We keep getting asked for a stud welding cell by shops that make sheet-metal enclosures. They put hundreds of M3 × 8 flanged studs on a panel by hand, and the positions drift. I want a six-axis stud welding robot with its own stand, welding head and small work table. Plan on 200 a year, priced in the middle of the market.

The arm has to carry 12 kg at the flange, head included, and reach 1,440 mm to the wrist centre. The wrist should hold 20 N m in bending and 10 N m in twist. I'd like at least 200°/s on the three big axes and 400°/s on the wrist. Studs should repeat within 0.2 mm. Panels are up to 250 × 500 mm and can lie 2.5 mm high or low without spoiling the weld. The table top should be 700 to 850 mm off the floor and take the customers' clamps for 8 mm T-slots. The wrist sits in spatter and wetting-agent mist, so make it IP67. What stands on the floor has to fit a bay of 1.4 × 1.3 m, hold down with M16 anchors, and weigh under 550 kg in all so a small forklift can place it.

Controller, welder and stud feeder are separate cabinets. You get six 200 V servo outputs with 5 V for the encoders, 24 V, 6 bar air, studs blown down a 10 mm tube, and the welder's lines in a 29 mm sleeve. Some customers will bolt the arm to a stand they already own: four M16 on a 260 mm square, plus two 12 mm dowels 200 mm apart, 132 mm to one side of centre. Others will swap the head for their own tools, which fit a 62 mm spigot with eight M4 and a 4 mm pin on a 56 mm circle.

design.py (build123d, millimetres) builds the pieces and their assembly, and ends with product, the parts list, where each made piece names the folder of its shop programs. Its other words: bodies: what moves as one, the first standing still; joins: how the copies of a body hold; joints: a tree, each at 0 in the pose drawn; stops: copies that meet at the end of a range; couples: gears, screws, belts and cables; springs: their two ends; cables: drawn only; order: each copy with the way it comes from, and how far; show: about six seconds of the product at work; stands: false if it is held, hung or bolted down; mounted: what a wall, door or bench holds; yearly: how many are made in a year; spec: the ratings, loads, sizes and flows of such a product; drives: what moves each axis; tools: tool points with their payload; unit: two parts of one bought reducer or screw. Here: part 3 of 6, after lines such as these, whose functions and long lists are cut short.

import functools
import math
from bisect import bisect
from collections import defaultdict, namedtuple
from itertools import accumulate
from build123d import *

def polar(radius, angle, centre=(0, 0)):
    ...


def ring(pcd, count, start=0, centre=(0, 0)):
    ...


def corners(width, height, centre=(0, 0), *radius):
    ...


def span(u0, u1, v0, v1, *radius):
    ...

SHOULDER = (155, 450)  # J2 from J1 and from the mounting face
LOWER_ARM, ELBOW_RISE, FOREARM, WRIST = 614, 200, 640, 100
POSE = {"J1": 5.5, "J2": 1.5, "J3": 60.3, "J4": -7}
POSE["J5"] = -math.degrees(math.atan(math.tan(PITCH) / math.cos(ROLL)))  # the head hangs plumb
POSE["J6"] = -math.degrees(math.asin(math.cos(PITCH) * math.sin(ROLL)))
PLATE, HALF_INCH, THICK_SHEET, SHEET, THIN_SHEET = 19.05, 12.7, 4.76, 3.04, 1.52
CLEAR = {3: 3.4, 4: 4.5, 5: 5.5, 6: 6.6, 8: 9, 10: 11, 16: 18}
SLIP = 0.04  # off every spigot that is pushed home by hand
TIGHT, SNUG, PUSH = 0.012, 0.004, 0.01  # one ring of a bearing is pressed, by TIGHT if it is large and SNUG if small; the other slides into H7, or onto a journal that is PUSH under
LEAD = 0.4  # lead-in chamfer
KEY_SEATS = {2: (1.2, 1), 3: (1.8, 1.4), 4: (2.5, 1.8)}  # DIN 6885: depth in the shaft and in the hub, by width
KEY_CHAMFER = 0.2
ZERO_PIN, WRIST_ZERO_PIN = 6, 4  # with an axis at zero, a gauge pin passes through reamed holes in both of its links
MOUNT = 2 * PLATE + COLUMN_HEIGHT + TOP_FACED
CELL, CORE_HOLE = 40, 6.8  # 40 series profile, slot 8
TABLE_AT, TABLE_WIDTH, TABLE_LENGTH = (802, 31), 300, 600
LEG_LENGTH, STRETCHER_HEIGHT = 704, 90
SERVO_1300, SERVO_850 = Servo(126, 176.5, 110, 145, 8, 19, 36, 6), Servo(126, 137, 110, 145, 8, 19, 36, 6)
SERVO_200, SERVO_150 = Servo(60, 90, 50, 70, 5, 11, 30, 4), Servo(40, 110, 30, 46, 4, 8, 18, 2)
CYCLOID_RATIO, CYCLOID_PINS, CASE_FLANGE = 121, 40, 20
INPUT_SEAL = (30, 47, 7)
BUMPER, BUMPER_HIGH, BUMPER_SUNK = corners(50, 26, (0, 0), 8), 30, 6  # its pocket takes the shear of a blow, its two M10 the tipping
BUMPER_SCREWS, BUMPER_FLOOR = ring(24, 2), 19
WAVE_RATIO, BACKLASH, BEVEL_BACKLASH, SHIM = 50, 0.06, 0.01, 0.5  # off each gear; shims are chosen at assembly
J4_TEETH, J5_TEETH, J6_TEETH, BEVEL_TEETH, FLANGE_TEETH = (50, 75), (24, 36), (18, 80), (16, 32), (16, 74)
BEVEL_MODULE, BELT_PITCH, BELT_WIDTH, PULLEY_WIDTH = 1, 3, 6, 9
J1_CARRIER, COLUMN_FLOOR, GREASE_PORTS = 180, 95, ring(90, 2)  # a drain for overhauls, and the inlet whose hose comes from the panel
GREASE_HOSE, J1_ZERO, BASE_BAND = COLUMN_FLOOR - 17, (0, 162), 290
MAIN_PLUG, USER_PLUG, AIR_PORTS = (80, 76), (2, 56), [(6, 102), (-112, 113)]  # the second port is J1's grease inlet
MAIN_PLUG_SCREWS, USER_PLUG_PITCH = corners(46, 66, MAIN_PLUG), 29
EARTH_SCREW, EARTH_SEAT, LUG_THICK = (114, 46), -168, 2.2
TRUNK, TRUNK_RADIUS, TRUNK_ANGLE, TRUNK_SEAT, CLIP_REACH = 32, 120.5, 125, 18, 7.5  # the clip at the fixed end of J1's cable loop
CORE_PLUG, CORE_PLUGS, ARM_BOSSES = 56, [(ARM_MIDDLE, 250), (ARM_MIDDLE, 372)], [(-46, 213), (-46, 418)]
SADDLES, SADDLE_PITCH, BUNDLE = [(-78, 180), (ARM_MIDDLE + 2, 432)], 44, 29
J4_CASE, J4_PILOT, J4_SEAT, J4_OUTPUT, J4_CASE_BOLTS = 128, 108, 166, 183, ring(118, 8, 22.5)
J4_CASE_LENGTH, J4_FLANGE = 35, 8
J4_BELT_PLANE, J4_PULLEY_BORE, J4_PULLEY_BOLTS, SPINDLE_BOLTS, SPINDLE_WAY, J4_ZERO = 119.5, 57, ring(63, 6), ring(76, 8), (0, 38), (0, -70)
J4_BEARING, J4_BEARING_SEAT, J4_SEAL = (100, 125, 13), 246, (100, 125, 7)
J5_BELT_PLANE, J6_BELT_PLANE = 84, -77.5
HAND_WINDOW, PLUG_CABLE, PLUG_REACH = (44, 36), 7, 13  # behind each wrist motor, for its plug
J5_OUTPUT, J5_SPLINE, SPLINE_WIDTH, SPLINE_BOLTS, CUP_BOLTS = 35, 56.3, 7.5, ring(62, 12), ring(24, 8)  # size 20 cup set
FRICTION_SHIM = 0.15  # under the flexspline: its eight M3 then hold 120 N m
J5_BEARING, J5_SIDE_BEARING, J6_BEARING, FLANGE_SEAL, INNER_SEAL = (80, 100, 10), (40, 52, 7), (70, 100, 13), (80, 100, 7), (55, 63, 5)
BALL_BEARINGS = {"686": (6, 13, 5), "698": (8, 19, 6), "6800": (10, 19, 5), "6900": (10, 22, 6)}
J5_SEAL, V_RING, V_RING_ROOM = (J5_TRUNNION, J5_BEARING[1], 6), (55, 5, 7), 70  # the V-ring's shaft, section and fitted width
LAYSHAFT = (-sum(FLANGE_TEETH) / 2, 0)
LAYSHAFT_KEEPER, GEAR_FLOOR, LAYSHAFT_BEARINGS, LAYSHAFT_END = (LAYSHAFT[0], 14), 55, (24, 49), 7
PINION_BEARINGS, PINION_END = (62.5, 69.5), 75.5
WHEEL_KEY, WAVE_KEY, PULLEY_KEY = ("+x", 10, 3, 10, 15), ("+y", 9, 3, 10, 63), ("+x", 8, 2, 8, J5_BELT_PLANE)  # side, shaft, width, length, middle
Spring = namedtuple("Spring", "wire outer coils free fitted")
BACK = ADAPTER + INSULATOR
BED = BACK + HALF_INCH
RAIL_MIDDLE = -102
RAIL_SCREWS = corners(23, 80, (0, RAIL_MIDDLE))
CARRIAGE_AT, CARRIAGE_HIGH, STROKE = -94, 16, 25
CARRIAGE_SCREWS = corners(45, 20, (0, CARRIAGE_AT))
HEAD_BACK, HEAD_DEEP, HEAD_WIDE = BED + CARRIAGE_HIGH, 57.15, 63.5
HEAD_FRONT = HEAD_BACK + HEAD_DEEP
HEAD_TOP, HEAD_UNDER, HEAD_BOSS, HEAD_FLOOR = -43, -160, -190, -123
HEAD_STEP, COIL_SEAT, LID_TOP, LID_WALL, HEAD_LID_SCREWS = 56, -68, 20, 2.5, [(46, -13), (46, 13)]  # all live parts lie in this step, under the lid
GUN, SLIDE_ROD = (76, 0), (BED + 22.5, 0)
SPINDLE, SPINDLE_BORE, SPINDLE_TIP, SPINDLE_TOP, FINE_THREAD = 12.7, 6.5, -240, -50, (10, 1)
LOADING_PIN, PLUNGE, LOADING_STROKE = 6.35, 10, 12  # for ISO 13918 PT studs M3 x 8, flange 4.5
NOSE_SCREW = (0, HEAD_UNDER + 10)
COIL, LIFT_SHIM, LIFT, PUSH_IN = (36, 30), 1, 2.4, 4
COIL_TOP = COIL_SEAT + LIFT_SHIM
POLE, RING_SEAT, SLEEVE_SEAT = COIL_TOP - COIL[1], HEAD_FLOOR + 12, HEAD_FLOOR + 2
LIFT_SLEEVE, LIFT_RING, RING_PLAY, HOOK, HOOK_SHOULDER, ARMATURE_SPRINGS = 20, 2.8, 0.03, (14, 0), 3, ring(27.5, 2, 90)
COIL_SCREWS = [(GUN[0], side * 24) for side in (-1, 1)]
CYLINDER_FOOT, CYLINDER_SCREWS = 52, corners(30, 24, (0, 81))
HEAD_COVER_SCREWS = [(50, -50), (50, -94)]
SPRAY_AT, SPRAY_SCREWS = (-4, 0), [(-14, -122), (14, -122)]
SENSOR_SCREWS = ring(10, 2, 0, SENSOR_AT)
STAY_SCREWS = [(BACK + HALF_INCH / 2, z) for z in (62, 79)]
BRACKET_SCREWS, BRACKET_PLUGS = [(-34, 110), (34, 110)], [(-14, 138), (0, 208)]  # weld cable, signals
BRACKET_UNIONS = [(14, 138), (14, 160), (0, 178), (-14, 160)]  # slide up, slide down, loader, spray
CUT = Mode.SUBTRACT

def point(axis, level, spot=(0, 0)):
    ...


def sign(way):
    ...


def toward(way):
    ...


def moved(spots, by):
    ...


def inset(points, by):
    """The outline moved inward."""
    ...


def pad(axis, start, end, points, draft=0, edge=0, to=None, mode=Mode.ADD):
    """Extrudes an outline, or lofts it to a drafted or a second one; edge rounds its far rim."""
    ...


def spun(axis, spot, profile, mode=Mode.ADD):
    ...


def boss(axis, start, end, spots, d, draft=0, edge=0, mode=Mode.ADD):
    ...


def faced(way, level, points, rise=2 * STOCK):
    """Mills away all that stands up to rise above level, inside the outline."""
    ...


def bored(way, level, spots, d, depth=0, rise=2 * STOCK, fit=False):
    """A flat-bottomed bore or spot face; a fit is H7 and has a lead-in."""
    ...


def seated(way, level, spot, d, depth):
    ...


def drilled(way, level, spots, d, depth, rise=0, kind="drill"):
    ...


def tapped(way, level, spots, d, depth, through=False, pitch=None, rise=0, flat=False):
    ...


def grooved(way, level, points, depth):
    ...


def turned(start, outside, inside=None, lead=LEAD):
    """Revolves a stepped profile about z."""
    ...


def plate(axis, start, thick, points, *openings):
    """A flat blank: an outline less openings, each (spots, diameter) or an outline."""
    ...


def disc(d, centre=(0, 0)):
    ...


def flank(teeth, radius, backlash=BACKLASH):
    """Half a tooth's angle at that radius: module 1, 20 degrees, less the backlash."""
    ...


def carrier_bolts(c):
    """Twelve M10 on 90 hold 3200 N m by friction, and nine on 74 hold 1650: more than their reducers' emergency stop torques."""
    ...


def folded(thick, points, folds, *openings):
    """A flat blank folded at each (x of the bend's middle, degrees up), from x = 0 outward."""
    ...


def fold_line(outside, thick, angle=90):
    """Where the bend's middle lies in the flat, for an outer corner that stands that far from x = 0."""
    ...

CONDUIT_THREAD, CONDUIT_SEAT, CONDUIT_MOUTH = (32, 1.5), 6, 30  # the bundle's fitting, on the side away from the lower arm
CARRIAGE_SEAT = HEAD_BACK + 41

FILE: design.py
def make_head_body():
    with BuildPart() as head:
        pad("z", HEAD_UNDER - 1, HEAD_TOP + 1, span(HEAD_BACK, HEAD_FRONT, -HEAD_WIDE / 2, HEAD_WIDE / 2))
        faced("-z", HEAD_UNDER, corners(260, 260, GUN), 2)
        seated("-z", HEAD_UNDER, GUN, 20, HEAD_FLOOR - HEAD_UNDER + 1)
        tapped("-z", HEAD_UNDER, SENSOR_SCREWS, 4, 12)
        bored("+x", CARRIAGE_SEAT, CARRIAGE_SCREWS, 8, rise=HEAD_FRONT - CARRIAGE_SEAT)
        tapped("+x", HEAD_FRONT, [NOSE_SCREW], 4, 11, through=True)
        drilled("-x", HEAD_BACK, CARRIAGE_SCREWS, CLEAR[4], CARRIAGE_SEAT - HEAD_BACK + 1)
        for way in ("-y", "+y"):
            tapped(way, sign(way) * HEAD_WIDE / 2, HEAD_COVER_SCREWS, 4, 8)
        faced("+z", HEAD_TOP, corners(260, 260, GUN), 2)
        faced("+z", COIL_SEAT, span(HEAD_STEP, HEAD_FRONT + 11, -43, 43, 10), HEAD_TOP - COIL_SEAT)
        seated("+z", COIL_SEAT, GUN, COIL[0], COIL_SEAT - HEAD_FLOOR)
        tapped("+z", COIL_SEAT, COIL_SCREWS, 4, 8.5)
        tapped("+z", HEAD_TOP, HEAD_LID_SCREWS, 4, 9)
        tapped("+z", HEAD_TOP, [SLIDE_ROD], 6, 14)
    return head.part


HEAD_COVER, HEAD_COVER_FRONT, HEAD_COVER_BEVEL = HEAD_WIDE / 2 + 0.2 + SHEET, HEAD_FRONT + 13, 11


def make_head_cover():
    first = fold_line(HEAD_COVER - HEAD_COVER_BEVEL, SHEET, 45)
    second = first + 2 * fold_line(HEAD_COVER_BEVEL / math.sqrt(2), SHEET, 45)
    screw, edge = (second + fold_line(HEAD_COVER_FRONT - HEAD_COVER_BEVEL - x, SHEET, 45) for x in (HEAD_COVER_SCREWS[0][0], HEAD_BACK - 2))
    half = [(screw - 6, -92, 3), (screw - 6, -100, 3), (edge, -100, 3), (edge, LID_TOP, 3)]
    return folded(SHEET, half + [(-x, z, r) for x, z, r in half[::-1]], [(side * x, 45) for side in (-1, 1) for x in (first, second)],
                  ([(side * screw, z) for side in (-1, 1) for _, z in HEAD_COVER_SCREWS], CLEAR[4]))


COIL_LEAD = (GUN[0] - 13, -22)


def make_head_lid():
    side, front, rear, under = HEAD_WIDE / 2 - 0.2, HEAD_COVER_FRONT - SHEET - 0.4, HEAD_STEP - LID_WALL, LID_TOP - LID_WALL
    half = [(rear, -side), (front - HEAD_COVER_BEVEL + 1.5, -side, 4), (front, HEAD_COVER_BEVEL - 1.5 - side, 4)]
    with BuildPart() as lid:  # shuts the cover over the loader and the weld cable's lug
        pad("z", under, LID_TOP, half + [(x, -y, *r) for x, y, *r in half[::-1]])
        pad("x", rear, HEAD_STEP, span(-side, side, HEAD_TOP, under))
        pad("z", HEAD_TOP, HEAD_TOP + LID_WALL, span(HEAD_BACK, rear, -side, side))
        for y in (-22, 22):
            pad("y", y - LID_WALL / 2, y + LID_WALL / 2, [(HEAD_BACK, HEAD_TOP), (rear, HEAD_TOP), (rear, LID_TOP), (rear - 2, LID_TOP), (HEAD_BACK, HEAD_TOP + LID_WALL)])
        boss("z", HEAD_TOP, HEAD_TOP + LID_WALL, HEAD_LID_SCREWS, CLEAR[4], mode=CUT)
        pad("z", HEAD_TOP, HEAD_TOP + LID_WALL, span(HEAD_BACK, rear, -7, 7), mode=CUT)
        pad("z", under, LID_TOP, corners(6, 10, (GUN[0], LOADER_PORT[1]), 3), mode=CUT)
        for spot, d in ((GUN, 15), ((GUN[0], TERMINAL_SEAT - lug_barrel(7)), 8.5), (COIL_LEAD, 4.5)):
            boss("z", under, LID_TOP, [spot], d, mode=CUT)
    return lid.part


BUSH_SEAT, BUSH_BORE, BUSH_GROOVE = 20.08, SPINDLE + 0.15, 17.5  # pressing closes the bores by 0.09


def make_nose_bush():
    with BuildPart() as bush:
        turned(HEAD_BOSS - 3, [(22, HEAD_BOSS), (32, HEAD_UNDER), (BUSH_SEAT, NOSE_SCREW[1] - 2.3), (BUSH_GROOVE, NOSE_SCREW[1] + 2.3), (BUSH_SEAT, HEAD_UNDER + 20)], [(BUSH_BORE, HEAD_UNDER + 20)])
    return bush.part


def make_upper_bush():
    with BuildPart() as bush:
        turned(HEAD_FLOOR - 15, [(BUSH_SEAT, HEAD_FLOOR), (30, RING_SEAT)], [(BUSH_BORE, SLEEVE_SEAT), (LIFT_SLEEVE + 1, RING_SEAT)])
        grooved("+z", RING_SEAT, corners(16, 8, HOOK, 3.5), 3.5)  # for the hook's head
    return bush.part


THREAD_RUN, SPANNER = 12, 11


def spanner_flats(start):
    for way in ("+y", "-y"):
        faced(way, sign(way) * SPANNER / 2, span(-12, 12, start, start + 7, 3), 1.5)


def make_weld_spindle():
    d, low, high = FINE_THREAD[0], SPINDLE_TIP + THREAD_RUN, SPINDLE_TOP - THREAD_RUN
    with BuildPart() as spindle:
        turned(SPINDLE_TIP, [(d, low - 2), (8.6, low), (SPINDLE, high), (8.6, high + 2), (d, SPINDLE_TOP)], [(SPINDLE_BORE, SPINDLE_TOP)], lead=0)
        spanner_flats(low + 3)
    return spindle.part


ARMATURE_TOP, SLEEVE, SLEEVE_TOP = POLE - LIFT, 15, POLE - 2
PLUNGE_SPRING, ARMATURE_SPRING = Spring(1.4, 18.2, 6, 44.5, 29), Spring(0.4, 4, 6, 10.5, 8.4)  # 21 to 35 N and 2 to 4 N


def make_armature_sleeve():
    with BuildPart() as sleeve:  # keeps the weld current from armature, spring and coil
        turned(SLEEVE_SEAT + 0.5, [(SLEEVE, COIL_TOP)], [(SPINDLE + 0.1, COIL_TOP)], lead=0.1)
    return sleeve.part


def make_lift_sleeve():
    with BuildPart() as sleeve:  # hardened where the lift ring bites
        turned(SLEEVE_SEAT, [(LIFT_SLEEVE - RING_PLAY, SLEEVE_TOP)], [(SLEEVE + 0.12, SLEEVE_TOP)], lead=0.2)
    return sleeve.part


def make_lift_ring():
    top = RING_SEAT + LIFT_RING
    with BuildPart() as clutch:  # hooked 14 off its axis, its land of 1.6 locks from a friction of 0.08
        turned(RING_SEAT, [(COIL[0] - 0.6, top)], [(LIFT_SLEEVE, top)], lead=0.6)
        drilled("+z", top, [HOOK], 4.3, LIFT_RING + 1)
    return clutch.part


def make_armature():
    under = RING_SEAT + LIFT_RING
    with BuildPart() as armature:
        turned(under, [(COIL[0] - 1, ARMATURE_TOP)], [(LIFT_SLEEVE + 0.05, ARMATURE_TOP)])
        bored("+z", ARMATURE_TOP, ARMATURE_SPRINGS, 4.3, ARMATURE_SPRING.fitted - LIFT, rise=0)
        tapped("+z", ARMATURE_TOP, [HOOK], 3, ARMATURE_TOP - under, through=True)
    return armature.part


# A jaw has 55 N/mm: it presses on an M3 shank with 15 N, and the flange opens it by 1.1, at 320 MPa.
# The loader pushes the flange through the 10 degree throat with 80 of its 170 N
COLLET, COLLET_TIP, COLLET_SLIT, COLLET_GRIP, COLLET_CONE = 13, -300, (0.5, 49), (2.5, 3), (4.4, 8.5)
COLLET_THROAT = COLLET_TIP + COLLET_CONE[1] + 0.3 * (SPINDLE_BORE - COLLET_CONE[0])
COLLET_TOP, COLLET_SOCKET = SPINDLE_TIP + THREAD_RUN, THREAD_RUN + 3.5


def make_collet():
    (grip, land), (throat, cone) = COLLET_GRIP, COLLET_CONE
    with BuildPart() as collet:  # screwed against the spindle's shoulder
        turned(COLLET_TIP, [(7, COLLET_TIP + 15, COLLET), (COLLET, COLLET_TOP)],
               [(grip, COLLET_TIP + land), (grip, COLLET_TIP + cone, throat), (throat, COLLET_THROAT, SPINDLE_BORE), (SPINDLE_BORE, COLLET_TOP - COLLET_SOCKET),
                (9, SPINDLE_TIP - 1.5), (FINE_THREAD[0], COLLET_TOP)], lead=0)
        spanner_flats(COLLET_TIP + COLLET_SLIT[1] + 1)
        for slit in (corners(COLLET_SLIT[0], 2 * COLLET), corners(2 * COLLET, COLLET_SLIT[0])):
            pad("z", COLLET_TIP, COLLET_TIP + COLLET_SLIT[1], slit, mode=CUT)
    return collet.part

LOADER_BORE, LOADER_FLOOR, LOADER_TOP, PISTON_TOP, PISTON = 22, SPINDLE_TOP + 3, SPINDLE_TOP + 38, SPINDLE_TOP + 34, 6
LOADER_PORT, WELD_TERMINAL, TERMINAL_SEAT = (0, 7.8), (0, SPINDLE_TOP + 8.5), -13
PISTON_STOP, PIN_SEAL, PIN_GROOVE = (10, PISTON_TOP + 0.5), PISTON_TOP + 3, (8, 1.4)  # the cap's hub leaves the piston's face open to the air; an O-ring seals the pin


def make_loading_cylinder():
    with BuildPart() as cylinder:
        turned(SPINDLE_TOP - THREAD_RUN, [(18, LOADER_FLOOR - 3), (28, LOADER_TOP)],
               [(FINE_THREAD[0], SPINDLE_TOP + 1.5), (9, LOADER_FLOOR), (14, PISTON_TOP - PISTON - LOADING_STROKE), (LOADER_BORE, LOADER_TOP)], lead=0.3)
        faced("-y", TERMINAL_SEAT, span(-14, 14, SPINDLE_TOP - 6, WELD_TERMINAL[1] + 8, 4), 1.5)
        tapped("-y", TERMINAL_SEAT, [WELD_TERMINAL], 5, 6, through=True)
        drilled("+y", 14, [WELD_TERMINAL], 2, 8)  # vents the spring's room
    return cylinder.part


def make_loading_cap():
    with BuildPart() as cap:
        turned(PISTON_TOP, [PISTON_STOP, (LOADER_BORE + 0.08, LOADER_TOP), (28, LOADER_TOP + 2)], [(LOADING_PIN + 0.05, LOADER_TOP + 2)], lead=0.3)
        boss("z", PIN_SEAL - PIN_GROOVE[1] / 2, PIN_SEAL + PIN_GROOVE[1] / 2, [(0, 0)], PIN_GROOVE[0], mode=CUT)
        tapped("+z", LOADER_TOP + 2, [LOADER_PORT], 5, 6, through=True)
    return cap.part


def make_loading_piston():
    with BuildPart() as piston:
        turned(0, [(LOADER_BORE - 0.08, 2), (LOADER_BORE - 2.5, 4), (LOADER_BORE - 0.08, PISTON)], [(LOADING_PIN + 0.05, PISTON)], lead=0.2)
    return piston.part


PIN_TOP, PIN_WALL, PIN_SPIGOT = 25, 0.7, (5.65, 8)
PUSHER_TIP, PUSHER_SOCKET = COLLET_TIP + 17.5, 44  # 1 behind a stud that waits in the collet's throat; the stroke sets its face 2.5 proud
FINGER, FINGER_RAMP, FINGER_GAPS, FINGER_ROOT = 26, 19, (1.7, 4.8), 0.8  # with their tips free, the two bear 120 N
PIN_LENGTH = PIN_TOP - PUSHER_TIP - PUSHER_SOCKET


def make_loading_pin():
    with BuildPart() as pin:  # the studs are blown through it; its top is tapered to pass the O-ring
        turned(0, [PIN_SPIGOT, (LOADING_PIN, PIN_LENGTH - 1), (LOADING_PIN, PIN_LENGTH, LOADING_PIN - 0.55)], [(LOADING_PIN - 2 * PIN_WALL, PIN_LENGTH)], lead=0)
    return pin.part


def make_pusher():
    end, (tip, root) = PUSHER_SOCKET + PIN_SPIGOT[1], (gap / 2 for gap in FINGER_GAPS)
    with BuildPart() as pusher:  # two sprung fingers let the stud's flange by, close behind its shank and push it through the collet
        turned(0, [(3.2, FINGER_RAMP, 6.1), (6.1, FINGER_RAMP + 3, LOADING_PIN), (LOADING_PIN, end)], [(0, FINGER - 2), (0, FINGER - 0.5, 5), (5, PUSHER_SOCKET), (PIN_SPIGOT[0] + 0.05, end)], lead=0)
        pad("x", -4, 4, [(-tip, 0), (tip, 0), (root, FINGER_RAMP), (root, FINGER, FINGER_ROOT), (-root, FINGER, FINGER_ROOT), (-root, FINGER_RAMP)], mode=CUT)
    return pusher.part


RETURN_SPRING = Spring(1.2, 13.5, 6, 35.5, PISTON_TOP - PISTON - LOADER_FLOOR)  # 20 to 42 N; shot-peened, as it works once for each stud


def tube(bore, outer, length):
    with BuildPart() as part:
        with BuildSketch():
            Circle(outer / 2)
            Circle(bore / 2, mode=CUT)
        extrude(amount=length)
    return part.part


def make_snap_ring(bore, outer, thick, gap=3):
    with BuildPart() as part:
        with BuildSketch():
            Circle(outer / 2)
            Circle(bore / 2, mode=CUT)
            Rectangle(outer, gap, align=(Align.MIN, Align.CENTER), mode=CUT)
        extrude(amount=thick)
    return part.part


def make_spring(spring):
    return tube(spring.outer - 2 * spring.wire, spring.outer, spring.fitted)


STAY_REACH = GUN[0] + 10.5 - STAY_SCREWS[0][0]


def make_tube_stay():
    line = fold_line(STAY_REACH, SHEET)
    points = [(-7, 50, 3), (7, 50, 3), (7, 62, 3), (line + 66, 62, 4), (line + 66, 83, 4), (7, 83, 3), (7, 91, 3), (-7, 91, 3)]
    return folded(SHEET, points, [(line, 90)], ([(0, z) for _, z in STAY_SCREWS], CLEAR[5]), ([(line + 42, 72.5), (line + 58, 72.5)], 4))


def make_coupling_bracket():
    with BuildPart() as bracket:
        plate("x", BED, SHEET, [(-42, 102, 3), (42, 102, 3), (42, 120, 3), (28, 130, 6), (28, 176, 6), (14, 222, 8), (-14, 222, 8), (-28, 176, 6), (-28, 130, 6), (-42, 120, 3)],
              (BRACKET_SCREWS, CLEAR[4]), (BRACKET_PLUGS + BRACKET_UNIONS, 12.4))
    return bracket.part


SPRAY_COVER, SPRAY_VALVE, SPRAY_OUTLET = -24, -15, -150


def make_spray_cover():
    with BuildPart() as cover:
        pad("x", BACK, SPRAY_COVER, span(-35, 35, -160, -98, 7), edge=5)
        pad("x", BACK, SPRAY_COVER + 2.5, span(-32.5, 32.5, -157.5, -100.5, 4.5), edge=2.5, mode=CUT)
        boss("x", SPRAY_COVER + 1, SPRAY_VALVE, SPRAY_SCREWS, 8)
        boss("x", SPRAY_COVER, BACK, SPRAY_SCREWS, CLEAR[3], mode=CUT)
        boss("z", -170, -150, [SPRAY_AT], 9, mode=CUT)
        pad("z", -104, -90, span(-8, 20, -9, 9, 3), mode=CUT)
    return cover.part


SPRAY_TUBE, SPRAY_WALL, SPRAY_RUNS, SPRAY_BEND = 6.35, 0.9, (78, 72), (48, 22)


def make_spray_tube():
    angle, radius = SPRAY_BEND
    with BuildPart() as nozzle:
        with BuildLine(Plane.XZ) as path:
            bend = [polar(radius, 180 + a, (radius, -SPRAY_RUNS[0])) for a in (0, angle / 2, angle)]
            Line((0, 0), bend[0])
            ThreePointArc(*bend)
            Line(bend[2], polar(SPRAY_RUNS[1], angle - 90, bend[2]))
        with BuildSketch():
            Circle(SPRAY_TUBE / 2)
            Circle(SPRAY_TUBE / 2 - SPRAY_WALL, mode=CUT)
        sweep(path=path.line)
    return nozzle.part


# ---------------------------------------------------------------- bought units, to their catalogue sizes
def hexagon(across):
    return ring(across / math.cos(math.pi / 6), 6)


def shaft_key(m, start, end):
    pad("z", start, end, span(0, m.shaft / 2 + 0.4 * m.key, 0.01 - m.key / 2, m.key / 2 - 0.01))


def hub_keyway(bore, key, start, end):
    pad("z", start, end, span(0, bore / 2 + KEY_SEATS[key][1], -key / 2, key / 2), mode=CUT)


def make_key(width, length):
    with BuildPart() as key:  # DIN 6885 A
        with BuildSketch():
            SlotOverall(length, width)
        extrude(amount=width)
        chamfer(key.faces().sort_by(Axis.Z)[0].edges() + key.faces().sort_by(Axis.Z)[-1].edges(), KEY_CHAMFER)
    return key.part


def motor_ends(m):
    """Where the flange, the winding, the brake and the encoder of a servo motor end."""
    return -round(m.side / 10), -round(0.55 * m.length), -round(0.78 * m.length), -m.length


def motor_socket(m):
    return -m.side / 2 - {126: 14, 60: 6}[m.side], 0, -round(0.66 * m.length)


def motor_section(m):
    half, notch = m.side / 2 - 1, m.side / 5.5
    quarter = [(half, half - notch, 1), (half - notch, half - notch, notch / 2), (half - notch, half, 1)]
    return [(*polar(math.hypot(u, v), math.degrees(math.atan2(v, u)) + 90 * k), r) for k in range(4) for u, v, r in quarter]


def make_motor_stator(m):
    flange, winding, _, _ = motor_ends(m)
    with BuildPart() as stator:
        pad("z", 0, flange, corners(m.side, m.side, (0, 0), m.side / 12))
        pad("z", flange, winding, motor_section(m))
        boss("z", 0, 2.5, [(0, 0)], m.pilot - SLIP)
        boss("z", flange - 4, winding, [(0, 0)], m.side / 2 + 1, mode=CUT)
        boss("z", 3, winding, [(0, 0)], m.shaft + 0.06, mode=CUT)
        boss("z", 0, flange, ring(m.pcd, 4, 45), m.screw if m is SERVO_150 else CLEAR[m.screw], mode=CUT)
    return stator.part


def make_motor_brake(m):
    _, winding, brake, _ = motor_ends(m)
    with BuildPart() as part:
        if m.side > 100:
            spun("z", (0, 0), [(0, winding), (m.side / 2 - 1, winding), (m.side / 2 - 1, brake, 12), (0, brake)])
        else:
            pad("z", winding, brake, motor_section(m))
        if m is not SERVO_150:
            x, _, z = motor_socket(m)
            boss("x", -m.side / 3, x, [(0, z)], round(m.side / 7) + 6)  # keyed socket for power, brake and encoder
        boss("z", winding, brake, [(0, 0)], m.shaft + 0.06, mode=CUT)
    return part.part


def make_motor_encoder(m):
    _, _, brake, end = motor_ends(m)
    with BuildPart() as encoder:
        if m.side > 100:
            spun("z", (0, 0), [(0, brake), (47, brake), (44, brake - 14, 3), (37, brake - 15), (27, end, 4), (0, end)])
        else:
            pad("z", brake, end, motor_section(m))
        boss("z", brake, brake - 10, [(0, 0)], m.shaft + 1, mode=CUT)
        if m is SERVO_150:
            boss("z", end, end + 7, [(0, 0)], 12, mode=CUT)  # keyed socket for power, brake and encoder
    return encoder.part


def make_motor_rotor(m):
    flange, winding, brake, _ = motor_ends(m)
    with BuildPart() as rotor:
        turned(brake - 8, [(m.shaft - 0.02, winding + 0.2), (m.side / 2, flange - 4.2), (m.shaft - 0.02, m.reach)], lead=0.3)
        shaft_key(m, max(m.reach - 19, 7), m.reach - 1)
        if m.side > 100:
            boss("z", m.reach, m.reach - 18, [(0, 0)], 6, mode=CUT)
    return rotor.part


def make_motor_plug():
    with BuildPart() as plug:  # angled, held by its coupling screw
        turned(-6, [(12, 0), (15, 2 * PLUG_CABLE)])
        boss("x", 0, PLUG_REACH, [(0, PLUG_CABLE)], 10)
        boss("x", PLUG_REACH - 3, PLUG_REACH, [(0, PLUG_CABLE)], 5, mode=CUT)
    return plug.part


def pinion_diameter(c):
    return 2 * c.crank / (1 + (CYCLOID_RATIO - 1) / CYCLOID_PINS)


def make_cycloid_case(c, threaded=False):
    with BuildPart() as case:
        groove = c.flange + CASE_FLANGE + 4
        turned(5, [(c.pilot - SLIP, c.flange), (c.outer, c.flange + CASE_FLANGE), (c.pilot - SLIP, groove), (c.pilot - 3.2, groove + 2.8), (c.pilot - SLIP, c.length - 7.5)],
               [(c.pilot - 10, 20), (c.pilot - 16, 40), (c.pilot - 10, c.length - 7.5)], lead=0.3)
        boss("z", 21, 39, ring(c.pilot - 16, CYCLOID_PINS), 4)
        boss("z", 0, c.length, c.screws, c.screw if threaded else CLEAR[c.screw], mode=CUT)  # J2's case is ordered with tapped holes
    return case.part


def make_cycloid_carrier(c):
    with BuildPart() as carrier:
        turned(0, [(c.carrier - SLIP, 10), (c.pilot - 26, 20.5)], [(32, 20.5)])
        boss("z", 20.5, 39.5, ring(68, 3, 60), 14)
        spun("z", (0, 0), span(12, c.pilot / 2 - 13, 39.5, c.length - 11.5))
        boss("z", 12, c.length, ring(2 * c.crank, 3), 12, mode=CUT)
        boss("z", 0, 12, ring(2 * c.crank, 3), 8, mode=CUT)
        boss("z", 0, 18, carrier_bolts(c), 10, mode=CUT)
    return carrier.part


def make_cycloid_bearing(c):
    return tube(c.pilot - 26, c.pilot - 10.06, 9.9)  # angular contact ring


def make_cycloid_disc(c):
    with BuildPart() as lobed:  # drawn centred
        boss("z", 0, 8.5, [(0, 0)], c.pilot - 20.4)
        boss("z", 0, 8.5, ring(c.pilot - 18, CYCLOID_PINS - 1), 5.5, mode=CUT)
        for spots, d in (([(0, 0)], 24), (ring(68, 3, 60), 17), (ring(2 * c.crank, 3), 20)):
            boss("z", 0, 8.5, spots, d, mode=CUT)
    return lobed.part


def make_cycloid_crank(c):
    with BuildPart() as crank:  # with its planet gear at the pitch circle
        turned(12, [(12, 21), (20, 39), (12, c.length - 10.5), (2 * c.crank - pinion_diameter(c) - 0.2, c.length - 2.5)], lead=0)
    return crank.part


def make_cycloid_input(c):
    with BuildPart() as gear:
        end = SERVO_850.reach - c.back
        turned(10 - c.back, [(INPUT_SEAL[0], 6), (pinion_diameter(c), c.length - 2.5)], [(SERVO_850.shaft, end), (CLEAR[6], c.length - 2.5)])
        pad("z", 10 - c.back, end, span(0, SERVO_850.shaft / 2 + 2.8, -SERVO_850.key / 2, SERVO_850.key / 2), mode=CUT)
    return gear.part


J4_INPUT_FACE, J4_INPUT_SEAL, J4_INNER_SEAL, LIP_GRIP = J4_BELT_PLANE + PULLEY_WIDTH / 2 - J4_SEAT, (70, 80, 5), (60, 68, 5), 0.6


def make_j4_reducer_case():
    with BuildPart() as case:  # circular spline and the crossed roller bearing's outer ring
        turned(-J4_CASE_LENGTH - J4_INPUT_SEAL[2], [(86, -J4_CASE_LENGTH), (J4_CASE, J4_FLANGE - J4_CASE_LENGTH), (J4_PILOT - SLIP, 10)],
               [(J4_INPUT_SEAL[1], -J4_CASE_LENGTH), (70.06, -30), (84.2, -4.1), (92.06, 10)])
        boss("z", -J4_CASE_LENGTH, 0, J4_CASE_BOLTS, CLEAR[5], mode=CUT)
    return case.part


def make_j4_reducer_output():
    face = J4_OUTPUT - J4_SEAT
    with BuildPart() as output:  # flexspline and the crossed roller bearing's inner ring
        turned(-29, [(84, -4), (92, face)], [(82.4, -4), (J4_INNER_SEAL[1], 1), (60.06, 6.2), (56, face)], lead=0)
        boss("z", face, face - 11, SPINDLE_BOLTS, 5, mode=CUT)
    return output.part


def make_j4_wave_generator():
    with BuildPart() as generator:  # its two ball bearings are drawn as plain journals
        turned(J4_INPUT_FACE - 3, [(J4_PULLEY_BORE - SLIP, J4_INPUT_FACE), (J4_INPUT_SEAL[0], -29.8), (82.2, -17), (J4_INNER_SEAL[0], 6)], [(55, 6)], lead=0.3)
        boss("z", J4_INPUT_FACE, J4_INPUT_FACE + 10, J4_PULLEY_BOLTS, 3, mode=CUT)
    return generator.part


STRAIN_WAVE_CUP_OD = 70  # circular spline outer diameter, h7
STRAIN_WAVE_CUP_W = 7.5  # circular spline width
STRAIN_WAVE_CUP_PCD = 62  # its bolt circle
STRAIN_WAVE_CUP_N = 12  # its screws, class 12.9; some makers drill 16 from size 17 up
STRAIN_WAVE_CUP_HOLE = 3.5  # its screw holes
STRAIN_WAVE_CUP_L = 33.5  # length over all
STRAIN_WAVE_CUP_PD = 50.8  # pitch diameter of the teeth
STRAIN_WAVE_CUP_BOSS = 32  # output boss diameter
STRAIN_WAVE_CUP_BORE = 16  # output boss bore, H7
STRAIN_WAVE_CUP_BPCD = 24  # output bolt circle
STRAIN_WAVE_CUP_BN = 8  # output screws
STRAIN_WAVE_CUP_BHOLE = 3.5  # output screw holes
STRAIN_WAVE_CUP_P = 4.7  # how far the input hub stands above the circular spline
STRAIN_WAVE_CUP_HUB = 20.9  # input hub diameter
STRAIN_WAVE_CUP_SHAFT = 9  # input shaft bore, H7
STRAIN_WAVE_CUP_KEY = 3  # keyway width; 0: held by set screws alone
STRAIN_WAVE_CUP_KH = 1.4  # keyway depth in the hub
STRAIN_WAVE_CUP_SET = 3  # set screws in the hub, two at 90 degrees


def make_strain_wave_cup_circular_spline():
    with BuildPart() as ring:
        Cylinder(STRAIN_WAVE_CUP_OD / 2, STRAIN_WAVE_CUP_W, align=(Align.CENTER, Align.CENTER, Align.MIN))
        chamfer(ring.edges().filter_by(GeomType.CIRCLE), 0.01 * STRAIN_WAVE_CUP_OD)
        Hole(0.501 * STRAIN_WAVE_CUP_PD)  # the fine teeth (0.2 to 1 mm high) are drawn as smooth faces
        with PolarLocations(STRAIN_WAVE_CUP_PCD / 2, STRAIN_WAVE_CUP_N):
            Hole(STRAIN_WAVE_CUP_HOLE / 2)
    return ring.part


def make_strain_wave_cup_flexspline():
    r, t = 0.4965 * STRAIN_WAVE_CUP_PD, 0.012 * STRAIN_WAVE_CUP_PD  # outside radius and wall of the cup
    low, b = STRAIN_WAVE_CUP_P + STRAIN_WAVE_CUP_W - STRAIN_WAVE_CUP_L, STRAIN_WAVE_CUP_BOSS / 2
    with BuildPart() as cup:
        with BuildSketch(Plane.XZ):
            with BuildLine():
                Polyline((0, low), (b, low), (b, low + t / 2), (r - 4 * t, low + t / 2), (r - t / 2, low + 4 * t), (r - t / 2, -t), (r, 0), (r, STRAIN_WAVE_CUP_W),
                         (r - 1.5 * t, STRAIN_WAVE_CUP_W), (r - 1.5 * t, -t), (r - 1.5 * t, low + 4.5 * t), (r - 4.5 * t, low + 1.5 * t), (b, low + 1.5 * t), (b, low + 7 * t), (0, low + 7 * t), close=True)
            make_face()
        revolve(axis=Axis.Z)
        Hole(STRAIN_WAVE_CUP_BORE / 2)
        with PolarLocations(STRAIN_WAVE_CUP_BPCD / 2, STRAIN_WAVE_CUP_BN):
            Hole(STRAIN_WAVE_CUP_BHOLE / 2)
    return cup.part


def make_strain_wave_cup_wave_generator():
    ball, mid = 0.07 * STRAIN_WAVE_CUP_PD, 0.41 * STRAIN_WAVE_CUP_PD  # balls of the thin bearing and their circle; its ellipse (a few tenths) isn't drawn
    up = (Align.CENTER, Align.CENTER, Align.MAX)
    with BuildPart() as plug:
        with Locations((0, 0, STRAIN_WAVE_CUP_W - 0.3)):
            Cylinder(0.475 * STRAIN_WAVE_CUP_PD, STRAIN_WAVE_CUP_W - 0.3, align=up)
        with BuildSketch(Plane.XY.offset(STRAIN_WAVE_CUP_W)):  # gap between the races, where the balls show
            Circle(mid + 0.4 * ball)
            Circle(mid - 0.4 * ball, mode=Mode.SUBTRACT)
        extrude(amount=-STRAIN_WAVE_CUP_W / 2, mode=Mode.SUBTRACT)
        with Locations((0, 0, STRAIN_WAVE_CUP_W / 2)):
            with PolarLocations(mid, 23):
                Sphere(ball / 2)
        with Locations((0, 0, STRAIN_WAVE_CUP_W + STRAIN_WAVE_CUP_P)):
            Cylinder(STRAIN_WAVE_CUP_HUB / 2, STRAIN_WAVE_CUP_W + STRAIN_WAVE_CUP_P, align=up)
            Hole(STRAIN_WAVE_CUP_SHAFT / 2)
            if STRAIN_WAVE_CUP_KEY:
                with Locations((0, STRAIN_WAVE_CUP_SHAFT / 4 + STRAIN_WAVE_CUP_KH / 2, 0)):
                    Box(STRAIN_WAVE_CUP_KEY, STRAIN_WAVE_CUP_SHAFT / 2 + STRAIN_WAVE_CUP_KH, 3 * (STRAIN_WAVE_CUP_W + STRAIN_WAVE_CUP_P), mode=Mode.SUBTRACT)
        with Locations(Location((0, -STRAIN_WAVE_CUP_HUB / 4, STRAIN_WAVE_CUP_W + STRAIN_WAVE_CUP_P / 2), (90, 0, 0)), Location((STRAIN_WAVE_CUP_HUB / 4, 0, STRAIN_WAVE_CUP_W + STRAIN_WAVE_CUP_P / 2), (0, 90, 0))):
            Cylinder(STRAIN_WAVE_CUP_SET / 2, STRAIN_WAVE_CUP_HUB / 2, mode=Mode.SUBTRACT)
    return plug.part


CROSSED_ROLLER_BEARING_D = 70  # bore
CROSSED_ROLLER_BEARING_OD = 100  # outer diameter
CROSSED_ROLLER_BEARING_B = 13  # width
CROSSED_ROLLER_BEARING_PITCH = 84.2  # rollers' circle
CROSSED_ROLLER_BEARING_ROLLER = 4.9  # roller diameter, about
CROSSED_ROLLER_BEARING_SEAM = 100  # diameter at which the split shows


def make_crossed_roller_bearing_outer_ring():
    p, h, c = CROSSED_ROLLER_BEARING_PITCH / 2, CROSSED_ROLLER_BEARING_ROLLER * 0.707, CROSSED_ROLLER_BEARING_B / 2
    with BuildPart() as ring:
        with BuildSketch(Plane.XZ):
            with BuildLine():  # the V is the rollers' track
                Polyline((p + 0.25, 0), (CROSSED_ROLLER_BEARING_OD / 2, 0), (CROSSED_ROLLER_BEARING_OD / 2, CROSSED_ROLLER_BEARING_B), (p + 0.25, CROSSED_ROLLER_BEARING_B), (p + 0.25, c + h), (p + 0.25 + h, c), (p + 0.25, c - h), close=True)
            make_face()
        revolve(axis=Axis.Z)
        chamfer(ring.edges().filter_by(GeomType.CIRCLE).group_by(SortBy.RADIUS)[-1], CROSSED_ROLLER_BEARING_B * 0.05)
        with BuildSketch(Plane.XZ):  # the seam, if this is the split ring
            with Locations((CROSSED_ROLLER_BEARING_SEAM / 2, c)):
                Rectangle(0.8, CROSSED_ROLLER_BEARING_B * 0.04)
        revolve(axis=Axis.Z, mode=Mode.SUBTRACT)
    return ring.part


def make_crossed_roller_bearing_inner_ring():
    p, h, c = CROSSED_ROLLER_BEARING_PITCH / 2, CROSSED_ROLLER_BEARING_ROLLER * 0.707, CROSSED_ROLLER_BEARING_B / 2
    with BuildPart() as ring:
        with BuildSketch(Plane.XZ):
            with BuildLine():  # the row of crossed rollers is drawn as one ridge on this ring
                Polyline((CROSSED_ROLLER_BEARING_D / 2, 0), (p - 0.25, 0), (p - 0.25, c - h), (p, c - h), (p + h, c), (p, c + h), (p - 0.25, c + h), (p - 0.25, CROSSED_ROLLER_BEARING_B), (CROSSED_ROLLER_BEARING_D / 2, CROSSED_ROLLER_BEARING_B), close=True)
            make_face()
        revolve(axis=Axis.Z)
        chamfer(ring.edges().filter_by(GeomType.CIRCLE).group_by(SortBy.RADIUS)[0], CROSSED_ROLLER_BEARING_B * 0.05)
        with BuildSketch(Plane.XZ):  # the seam, if this is the split ring
            with Locations((CROSSED_ROLLER_BEARING_SEAM / 2, c)):
                Rectangle(0.8, CROSSED_ROLLER_BEARING_B * 0.04)
        revolve(axis=Axis.Z, mode=Mode.SUBTRACT)
    return ring.part


WAVE_SCREW = STRAIN_WAVE_CUP_W + STRAIN_WAVE_CUP_P / 2


def make_thin_ring(size, side):
    """The inner (-1) or outer (1) ring of a thin section bearing."""
    bore, outer, wide = size
    pitch, ball = (bore + outer) / 4, (outer - bore) / 4
    with BuildPart() as race:
        with BuildSketch(Plane.XZ):
            with Locations((pitch + side * 0.65 * ball, wide / 2)):
                Rectangle(0.7 * ball, wide)
            chamfer(vertices(), 0.04 * wide)
            with Locations((pitch, wide / 2)):
                Circle(0.52 * ball, mode=CUT)
        revolve(axis=Axis.Z)
    return race.part


def make_thin_balls(size, count):
    bore, outer, wide = size
    pitch, ball = (bore + outer) / 4, (outer - bore) / 4
    with BuildPart() as balls:
        with BuildSketch(Plane.XZ):  # the cage
            with Locations((pitch, wide / 2 + 0.2 * ball)):
                Rectangle(0.35 * ball, 0.8 * ball)
        revolve(axis=Axis.Z)
        with Locations((0, 0, wide / 2)):
            with PolarLocations(pitch, count):
                Sphere(ball / 2)
    return balls.part


def make_bearing_ring(number, side):
    """The inner (-1) or outer (1) ring of a sealed ball bearing."""
    bore, outer, wide = BALL_BEARINGS[number]
    race = bore + 0.32 * (outer - bore)
    with BuildPart() as part:
        turned(0, [(outer if side > 0 else race, wide)], [(race + 0.04 if side > 0 else bore, wide)], lead=0.2)
    return part.part


def make_seal(size, grip=0):
    """A lip seal, open toward z = 0; the lip stands that far inside its shaft."""
    bore, outer, wide = size
    with BuildPart() as seal:
        spun("z", (0, 0), [(bore / 2 - grip, 1), (bore / 2 + 1.2, 1), (bore / 2 + 1.8, wide - 1.5), (outer / 2 - 1.2, wide - 1.5), (outer / 2 - 1.2, 0), (outer / 2, 0), (outer / 2, wide), (bore / 2 + 0.8, wide), (bore / 2 - grip, 2)])
    return seal.part


def make_v_ring():
    """As fitted: stretched on its shaft, its lip bent back against a face at z = 0."""
    (shaft, high, wide), lip, hinge, body = V_RING, 1, 1.5, 3.4
    r, root = shaft / 2, wide - 4.6
    with BuildPart() as v_ring:
        spun("z", (0, 0), [(r, wide), (r, root), (r + high - lip / 2, 0), (r + high + lip / 2, 0), (r + hinge, root + 0.4), (r + high, wide - body), (r + high - 1.2, wide)])
    return v_ring.part


def make_o_ring(bore, cord):
    with BuildPart() as o_ring:
        Torus((bore + cord) / 2, cord / 2)
    return o_ring.part


def pulley_radius(teeth):
    return teeth * BELT_PITCH / (2 * math.pi) - 0.381  # HTD 3M, over the teeth


def pulley_screw(teeth):
    """Size, length and place of the set screw that keeps a keyed pulley from sliding."""
    return (4, 5, 1.4 * (teeth == J6_TEETH[1])) if teeth > 30 else (3, 3, 0)


def pulley_rim(teeth, bore, flange):
    radius, half = pulley_radius(teeth), PULLEY_WIDTH / 2
    rim = [(2 * radius + 4, flange - half), (2 * radius, half - flange), (2 * radius + 4, half)]
    turned(-half, rim if flange else rim[1:2], [(bore, half)], lead=0)
    boss("z", flange - half, half - flange, ring(2 * radius - 0.7, teeth), 1.9, mode=CUT)


def make_pulley(teeth, m=SERVO_150, flange=1):
    (screw, _, level), half = pulley_screw(teeth), PULLEY_WIDTH / 2
    with BuildPart() as pulley:
        pulley_rim(teeth, m.shaft, flange)
        hub_keyway(m.shaft, m.key, -half, half)
        boss("y", 0, pulley_radius(teeth) + 3, [(0, level)], screw, mode=CUT)
        if teeth == J6_TEETH[1]:  # dished over the trunnion's bearing, whose inner ring it touches
            hub = PINION_END + J6_BELT_PLANE
            spun("z", (0, 0), [(0, -half), (16, -half), (16, hub + 0.5), (6.5, hub + 0.5), (6.5, hub), (0, hub)], mode=CUT)
    return pulley.part


def make_ring_pulley(teeth):
    with BuildPart() as pulley:
        pulley_rim(teeth, J4_PULLEY_BORE, 1)
        boss("z", -PULLEY_WIDTH, PULLEY_WIDTH, J4_PULLEY_BOLTS, CLEAR[3], mode=CUT)
    return pulley.part


def make_belt(teeth, distance):
    small, large = (pulley_radius(t) for t in teeth)
    wrap = math.degrees(math.acos((small - large) / distance))
    with BuildPart() as belt:  # drawn without its teeth
        for back, mode in ((1.2, Mode.ADD), (0, CUT)):
            with BuildSketch(Plane.XY.offset(-BELT_WIDTH / 2)):
                with BuildLine():
                    near = ThreePointArc(*[polar(small + back, a, (-distance, 0)) for a in (wrap, 180, -wrap)])
                    far = ThreePointArc(*[polar(large + back, a) for a in (-wrap, 0, wrap)])
                    Line(near @ 1, far @ 0)
                    Line(far @ 1, near @ 0)
                make_face()
            extrude(amount=BELT_WIDTH, dir=(0, 0, 1), mode=mode)
    return belt.part


def bevel_teeth(teeth, mate):
    """The toothed cone of a straight bevel gear, apex at the origin; a tooth stands on +x."""
    cone, reach = math.atan2(teeth, mate), BEVEL_MODULE * math.hypot(teeth, mate) / 2
    virtual, toe = teeth / math.cos(cone), 0.65

    def heel(height):
        return reach * math.sin(cone) + BEVEL_MODULE * height * math.cos(cone), reach * math.cos(cone) - BEVEL_MODULE * height * math.sin(cone)

    heights = (-1.4, -0.6, 0, 0.5, 0.9)
    tooth = [Vector(*polar(heel(h)[0], side * flank(virtual, virtual / 2 + h, BEVEL_BACKLASH) / math.cos(cone)), heel(h)[1]) for side in (-1, 1) for h in heights[::-side]]
    along = Vector(math.sin(cone), 0, math.cos(cone))
    tooth, (r, z) = [p * (reach / p.dot(along)) for p in tooth], heel(-1.25)
    spun("z", (0, 0), [(0, toe * z), (toe * r, toe * z), (r, z), (0, z)])
    with PolarLocations(0, teeth):
        add(Solid.make_loft([Wire.make_polygon([p * f for p in tooth]) for f in (toe + 0.02, 0.99)], ruled=True))
    return z


def make_bevel_pinion():
    with BuildPart() as pinion:
        back = bevel_teeth(*BEVEL_TEETH)
        end = LAYSHAFT[0] - J6_BELT_PLANE + PULLEY_WIDTH / 2
        turned(back, [(13, PINION_BEARINGS[0] - SHIM + LAYSHAFT[0]), (10 + SNUG, PINION_END - 0.2 + LAYSHAFT[0]), (7.98, end)], lead=0)
        shaft_key(SERVO_150, PINION_END + LAYSHAFT[0], end)
    return pinion.part


BEVEL_FACE, END_WASHER = LAYSHAFT_END - 0.5, (4.3, 12, 1.6)


def make_bevel_wheel():
    end = LAYSHAFT_BEARINGS[0] - SHIM
    with BuildPart() as wheel:
        turned(bevel_teeth(*BEVEL_TEETH[::-1]), [(17, end - 3), (14.5, end - 0.4), (12.6, end)], lead=0)
        boss("z", 0, end, [(0, 0)], 10, mode=CUT)
        boss("z", 0, BEVEL_FACE, [(0, 0)], 15, mode=CUT)
        hub_keyway(*WHEEL_KEY[1:3], 0, end)
    return wheel.part


HEADS = {3: 5.5, 4: 7, 5: 8.5, 6: 10, 8: 13, 10: 16, 16: 24}
KEYS = {3: 2.5, 4: 3, 5: 4, 6: 5, 8: 6, 10: 8, 16: 14}


def make_screw(d, length):
    with BuildPart() as screw:  # ISO 4762
        spun("z", (0, 0), [(0, -length), (d / 2, -length), (d / 2, 0), (HEADS[d] / 2, 0), (HEADS[d] / 2, 0.9 * d), (HEADS[d] / 2 - 0.1 * d, d), (0, d)])
        pad("z", d, 0.45 * d, hexagon(KEYS[d]), mode=CUT)
    return screw.part


def make_set_screw(d, length):
    with BuildPart() as screw:  # ISO 4026, and pipe plugs
        boss("z", 0, -length, [(0, 0)], d)
        pad("z", 0, -length / 2, hexagon(round(d) / 2), mode=CUT)
    return screw.part


def make_hexagon_bolt():
    with BuildPart() as bolt:  # ISO 4017 M16x40
        boss("z", 0, -40, [(0, 0)], 16)
        pad("z", 0, 10, hexagon(24))
    return bolt.part


def make_pin(d, start, end):
    with BuildPart() as pin:
        turned(start, [(d, end)], lead=d / 12)
    return pin.part


def make_diamond_pin(dowel, diamond, shank):
    (d, length), (head, land, high) = dowel, diamond
    crest = math.sqrt(head**2 - land**2) / 2
    with BuildPart() as pin:  # its two lands lie on x, between flats at 30 degrees
        turned(0, [(shank, length - high), (head, length)], lead=LEAD)
        for side in (-1, 1):
            flats = [(x, side * (land / 2 + (crest - abs(x)) * math.tan(math.radians(30)))) for x in (-d / 2, 0, d / 2)]
            pad("z", length - high, length, flats + [(d / 2, side * d), (-d / 2, side * d)], mode=CUT)
    return pin.part


def make_hexagon(across, high, bore, deep, stud=0, long=0):
    """Nuts, pillars and fittings: a hexagon with a bore, on a threaded stud."""
    with BuildPart() as part:
        pad("z", 0, high, hexagon(across))
        if stud:
            boss("z", 0, -long, [(0, 0)], stud)
        boss("z", high, high - deep, [(0, 0)], bore, mode=CUT)
    return part.part


def make_bumper():
    with BuildPart() as bumper:
        pad("z", 0, BUMPER_HIGH, BUMPER, edge=1)
        boss("z", 0, BUMPER_FLOOR, BUMPER_SCREWS, 10.5, mode=CUT)
        boss("z", BUMPER_FLOOR, BUMPER_HIGH, BUMPER_SCREWS, 17, mode=CUT)
    return bumper.part


def make_core_plug():
    with BuildPart() as plug:
        turned(-7, [(CORE_PLUG + 0.08, 0)], [(CORE_PLUG - 3, -1.5), (0, 0)], lead=0.6)
    return plug.part


def make_grease_elbow():
    with BuildPart() as elbow:
        turned(-7, [(10, 0), (13, 24)])
        pad("z", 0, 6, hexagon(14))
        boss("x", 0, 22, [(0, COLUMN_FLOOR - GREASE_HOSE)], 12)
        boss("x", 0, 22, [(0, COLUMN_FLOOR - GREASE_HOSE)], 8, mode=CUT)
        boss("z", -7, COLUMN_FLOOR - GREASE_HOSE, [(0, 0)], 6, mode=CUT)
    return elbow.part


def make_main_connector():
    with BuildPart() as connector:
        plate("z", 0, 4, corners(56, 76, (0, 0), 4), (moved(MAIN_PLUG_SCREWS, (-MAIN_PLUG[0], -MAIN_PLUG[1])), CLEAR[4]))
        pad("z", 4, 33, corners(37, 70, (0, 0), 4))
        pad("z", 0, -12, corners(32, 52, (0, 0), 3))
        pad("z", 33, 16, [(-15, -31), (9, -31), (15, -25), (15, 31), (-15, 31)], mode=CUT)
    return connector.part


def make_user_connector():
    with BuildPart() as connector:
        plate("z", 0, 3, corners(36, 36, (0, 0), 3), (corners(USER_PLUG_PITCH, USER_PLUG_PITCH), CLEAR[3]))
        turned(-12, [(22, 3), (28, 12), (32, 22)])
    return connector.part


def make_block(wide, deep, high, pitch, screw):
    """A moulded unit with two holes through it."""
    with BuildPart() as block:
        pad("z", 0, high, corners(wide, deep, (0, 0), 2), edge=1)
        boss("z", 0, high, ring(pitch, 2), CLEAR[screw], mode=CUT)
    return block.part


def make_saddle(bore, pitch, wide, screw):
    with BuildPart() as saddle:
        plate("z", 0, 1.5, corners(pitch + 2.5 * screw, wide, (0, 0), 3), (ring(pitch, 2), CLEAR[screw]))
        for grow, mode in ((1.5, Mode.ADD), (0, CUT)):
            r = bore / 2 + grow
            pad("y", -wide / 2, wide / 2, [(-r, 0), (r, 0), (r, bore + grow, r), (-r, bore + grow, r)], mode=mode)
    return saddle.part


def make_grommet():
    with BuildPart() as grommet:
        turned(-2, [(18, 0), (14, SHEET), (18, SHEET + 2)], [(9, SHEET + 2)], lead=0)
    return grommet.part


def make_cable_bush(slot, start, end, cables):
    with BuildPart() as bush:
        pad("z", start, end, slot)
        for level, way in ((start, -1), (end, 1)):
            pad("z", level, level + 2 * way, moved(inset(slot, -1), (-1, 0)))
        for spot, d in cables:
            boss("z", start - 2, end + 2, [spot], d, mode=CUT)
    return bush.part


def make_cable_clip(bore, screw):
    with BuildPart() as clip:
        plate("z", 0, 1.5, span(0, bore / 2 + CLIP_REACH + 4.5, -7, 7), ([(bore / 2 + CLIP_REACH, 0)], CLEAR[screw]))
        for d, mode in ((bore + 2.8, Mode.ADD), (bore, CUT)):
            boss("y", -7, 7, [(0, bore / 2 + 1.6)], d, mode=mode)
    return clip.part


def lug_barrel(cable):
    return 2 + cable / 2


def make_cable_lug(cable):
    with BuildPart() as lug:
        plate("z", 0, LUG_THICK, span(-5.5, 7.5, -5.5, 5.5, 3), ([(0, 0)], CLEAR[5]))
        boss("x", 6, 21, [(0, lug_barrel(cable))], cable + 1.4)
        boss("x", 9, 21, [(0, lug_barrel(cable))], cable, mode=CUT)
    return lug.part


def make_friction_shim():
    with BuildPart() as shim:
        plate("z", 0, FRICTION_SHIM, disc(STRAIN_WAVE_CUP_BOSS), ([(0, 0)], STRAIN_WAVE_CUP_BORE + 0.2), (CUP_BOLTS, CLEAR[3]))
    return shim.part


def make_blanking_plug():
    with BuildPart() as plug:
        turned(-5, [(WRIST_ZERO_PIN + 0.2, 0), (5.6, 1.5)], lead=0.3)
    return plug.part


def make_tube_union():
    with BuildPart() as union:
        turned(-16, [(12, 5), (10.5, 14)], [(4, -4), (3, 2), (4, 14)], lead=0.3)
        pad("z", 0, 5, hexagon(14))
        boss("z", 0, 5, [(0, 0)], 3, mode=CUT)
    return union.part


def make_cable_gland():
    with BuildPart() as gland:
        turned(-8, [(12, 5.5), (16.7, 17), (16.7, 22, 12)], lead=0)
        pad("z", 0, 3.5, hexagon(15))
        boss("z", -8, 22, [(0, 0)], 6.5, mode=CUT)
    return gland.part


def make_conduit_fitting():
    with BuildPart() as fitting:  # drawn without the clip that locks the sleeve in it
        turned(-8, [(CONDUIT_THREAD[0], 0), (35, CONDUIT_MOUTH)])
        pad("z", 0, CONDUIT_SEAT, hexagon(36))
        boss("z", -8, CONDUIT_SEAT, [(0, 0)], 26, mode=CUT)
        boss("z", CONDUIT_SEAT, CONDUIT_MOUTH, [(0, 0)], BUNDLE, mode=CUT)
    return fitting.part


def make_coupling():
    with BuildPart() as coupling:
        turned(-16, [(12, 0), (18, 5), (15, 16), (17, 30)])
    return coupling.part


def make_tube_coupling():
    with BuildPart() as coupling:
        turned(-8, [(11, 0), (13.5, 14)], [(LOADING_PIN - 0.08, 0), (5, 2), (10.2, 14)], lead=0.3)
    return coupling.part


def make_end_cap():
    with BuildPart() as cap:
        pad("z", 0, 4, corners(CELL, CELL, (0, 0), 2), edge=1)
        boss("z", 0, -8, [(0, 0)], CORE_HOLE + 0.09)
    return cap.part


RAIL, RAIL_SINK = (42, 92, 9.5), 4.5


def make_slide_rail():
    with BuildPart() as rail:
        plate("x", BED, RAIL[2], corners(*RAIL[:2], (0, RAIL_MIDDLE)), (RAIL_SCREWS, CLEAR[4]))
        boss("x", BED + RAIL[2] - RAIL_SINK, HEAD_BACK, RAIL_SCREWS, 8, mode=CUT)
        for side in (-1, 1):
            pad("z", -200, 0, corners(2.5, 3, (BED + 6.5, side * RAIL[0] / 2)), mode=CUT)
    return rail.part


def make_slide_carriage():
    with BuildPart() as carriage:
        pad("x", BED + 3.4, HEAD_BACK, corners(60, 54.8, (0, CARRIAGE_AT)))
        pad("z", -200, 0, span(0, BED + RAIL[2] + 0.05, -RAIL[0] / 2 - 0.05, RAIL[0] / 2 + 0.05), mode=CUT)
        for side in (-1, 1):
            pad("z", CARRIAGE_AT - 27.4, CARRIAGE_AT + 27.4, corners(2.4, 2.9, (BED + 6.5, side * RAIL[0] / 2)))
        boss("x", HEAD_BACK, HEAD_BACK - 5.5, CARRIAGE_SCREWS, 4, mode=CUT)
    return carriage.part


CYLINDER_PORTS = [(SLIDE_ROD[0], CYLINDER_FOOT + 7), (SLIDE_ROD[0], CYLINDER_FOOT + 42)]


def make_slide_cylinder():
    with BuildPart() as cylinder:
        pad("z", CYLINDER_FOOT, CYLINDER_FOOT + 48, corners(45, 45, SLIDE_ROD, 4))
        boss("z", CYLINDER_FOOT + 8, CYLINDER_FOOT + 16 + STROKE, [SLIDE_ROD], 32, mode=CUT)
        boss("z", CYLINDER_FOOT, CYLINDER_FOOT + 8, [SLIDE_ROD], 12.1, mode=CUT)
        boss("x", BED, BED + 9, CYLINDER_SCREWS, 5, mode=CUT)
        boss("y", 22.5, 12.5, CYLINDER_PORTS, 5, mode=CUT)
    return cylinder.part

def make_slide_rod():
    with BuildPart() as rod:
        turned(HEAD_TOP - 11, [(6, HEAD_TOP), (12, CYLINDER_FOOT + 8 + STROKE), (31.9, CYLINDER_FOOT + 16 + STROKE)])
    return rod.part


def make_lift_coil():
    with BuildPart() as coil:
        plate("z", COIL_TOP, 2, corners(20, 58, (0, 0), 8), (moved(COIL_SCREWS, (-GUN[0], 0)), CLEAR[4]), ([(0, 0)], 17))
        turned(POLE, [(COIL[0] - 0.1, COIL_TOP)], [(LIFT_SLEEVE + 0.6, SLEEVE_TOP + PLUNGE), (PLUNGE_SPRING.outer + 0.4, SLEEVE_TOP + PLUNGE_SPRING.fitted), (SLEEVE + 0.6, COIL_TOP)], lead=0)
    return coil.part


def make_lift_hook():
    with BuildPart() as hook:
        turned(-4, [(3, 0), (4, HOOK_SHOULDER), (6, HOOK_SHOULDER + 2.5)], lead=0)
        pad("z", HOOK_SHOULDER + 2.5, HOOK_SHOULDER + 0.8, hexagon(2), mode=CUT)
    return hook.part


def make_contact_sensor():
    with BuildPart() as sensor:
        add(make_block(36, 18, 50, 10, 4))
        for side in (-1, 1):
            pad("y", side * 9, side * 8, span(-12, -5, 10, 48, 1), mode=CUT)  # display window
        boss("y", -9, 9, [(11, 43)], 4.3, mode=CUT)
        boss("z", 50, 49, [(-13, 0)], 6, mode=CUT)  # lens
    return sensor.part


def make_spray_valve():
    with BuildPart() as valve:
        plate("x", SPRAY_VALVE, BACK - SPRAY_VALVE, span(-20, 20, SPRAY_OUTLET, -110, 2), (SPRAY_SCREWS, CLEAR[3]))
        boss("z", SPRAY_OUTLET, SPRAY_OUTLET + 8, [SPRAY_AT], SPRAY_TUBE - 0.08, mode=CUT)
    return valve.part


# ---------------------------------------------------------------- where the links stand
GROUND = Location()
BASE = Pos(0, 0, MOUNT)
TURRET = BASE * Rot(0, 0, POSE["J1"])
LOWER = TURRET * Pos(SHOULDER[0], 0, SHOULDER[1]) * Rot(0, POSE["J2"], 0)
ELBOW = LOWER * Pos(0, 0, LOWER_ARM) * Rot(0, POSE["J3"], 0)
FORE = ELBOW * Pos(FOREARM, 0, ELBOW_RISE) * Rot(POSE["J4"], 0, 0)
HAND = FORE * Rot(0, POSE["J5"], 0)
TOOL = HAND * Pos(WRIST, 0, 0) * Rot(POSE["J6"], 0, 0)
TABLE = Pos(*TABLE_AT, PLATE + HALF_INCH + LEG_LENGTH + CELL / 2)


def seat(way, level=0, spot=(0, 0), turn=0):
    """A place whose z points that way."""
    return Plane(point(way, level, spot), x_dir=point(way, 0, polar(1, turn)), z_dir=toward(way)).location


def at(frame, p=(0, 0, 0)):
    return list((frame * Pos(p)).position)


def along(frame, way="+z"):
    return list((frame * Pos(toward(way) if isinstance(way, str) else way)).position - frame.position)


# ---------------------------------------------------------------- the copies, in their order of assembly
PLACES, BODIES, JOINS, SCREW_SIZES = defaultdict(list), defaultdict(list), [], {}


def put(name, body, *places):
    names = [f"{name}-{len(PLACES[name]) + k + 1}" for k in range(len(places))]
    PLACES[name] += places
    BODIES[body] += names
    return names


def step(names, frame, way="+z", travel=150):
    return {"put": names, "from": along(frame, way), "travel": travel}


def join(names, other, how):
    JOINS.extend([name, other, how] for name in names)
    return names


def fit(name, body, frame, way="+z", travel=150, **joins):
    """One copy, which comes from that side of its own frame."""
    names = put(name, body, frame)
    for how, other in joins.items():
        join(names, other, how)
    return step(names, frame, way, travel)


def several(name, body, frame, way, level, spots, travel=60, **joins):
    names = put(name, body, *[frame * seat(way, level, s) for s in spots])
    for how, other in joins.items():
        join(names, other, how)
    return step(names, frame, way, travel)


def screws(body, frame, way, level, spots, d, length, kind="Screw"):
    SCREW_SIZES[f"{kind} M{d}x{length}"] = f"ISO4762 M{d}x{length}"
    return several(f"{kind} M{d}x{length}", body, frame, way, level, spots, length + 25)


def group(name, steps, frame, way="+z", travel=200, path=None):
    return [{"group": name, "steps": steps}, {"put": [f"@{name}"], "path": path} if path else step([f"@{name}"], frame, way, travel)]


THIN_BEARINGS = {"J4 bearing": (J4_BEARING, 18.3, 307), "J5 bearing": (J5_BEARING, 15, 152), "J5 side bearing": (J5_SIDE_BEARING, 3.4, 32)}  # size, kN, grams


def bearing(name, place, way, inner, outer, on=None, into=None):
    """inner, outer: the bodies of its rings. It is pressed on one copy or into one; its other ring slides."""
    rings = put(f"{name} inner ring", inner, place) + put(f"{name} outer ring", outer, place)
    join([rings[0] if on else rings[1]], on or into, "press")
    return step(rings + (put(f"{name} balls", outer, place) if name in THIN_BEARINGS else []), place, way, 80)


def servo(name, body, rotor, place):
    return step([c for part in ("stator", "brake", "encoder") for c in put(f"{name} {part}", body, place)] + put(f"{name} rotor", rotor, place), place, "-z")
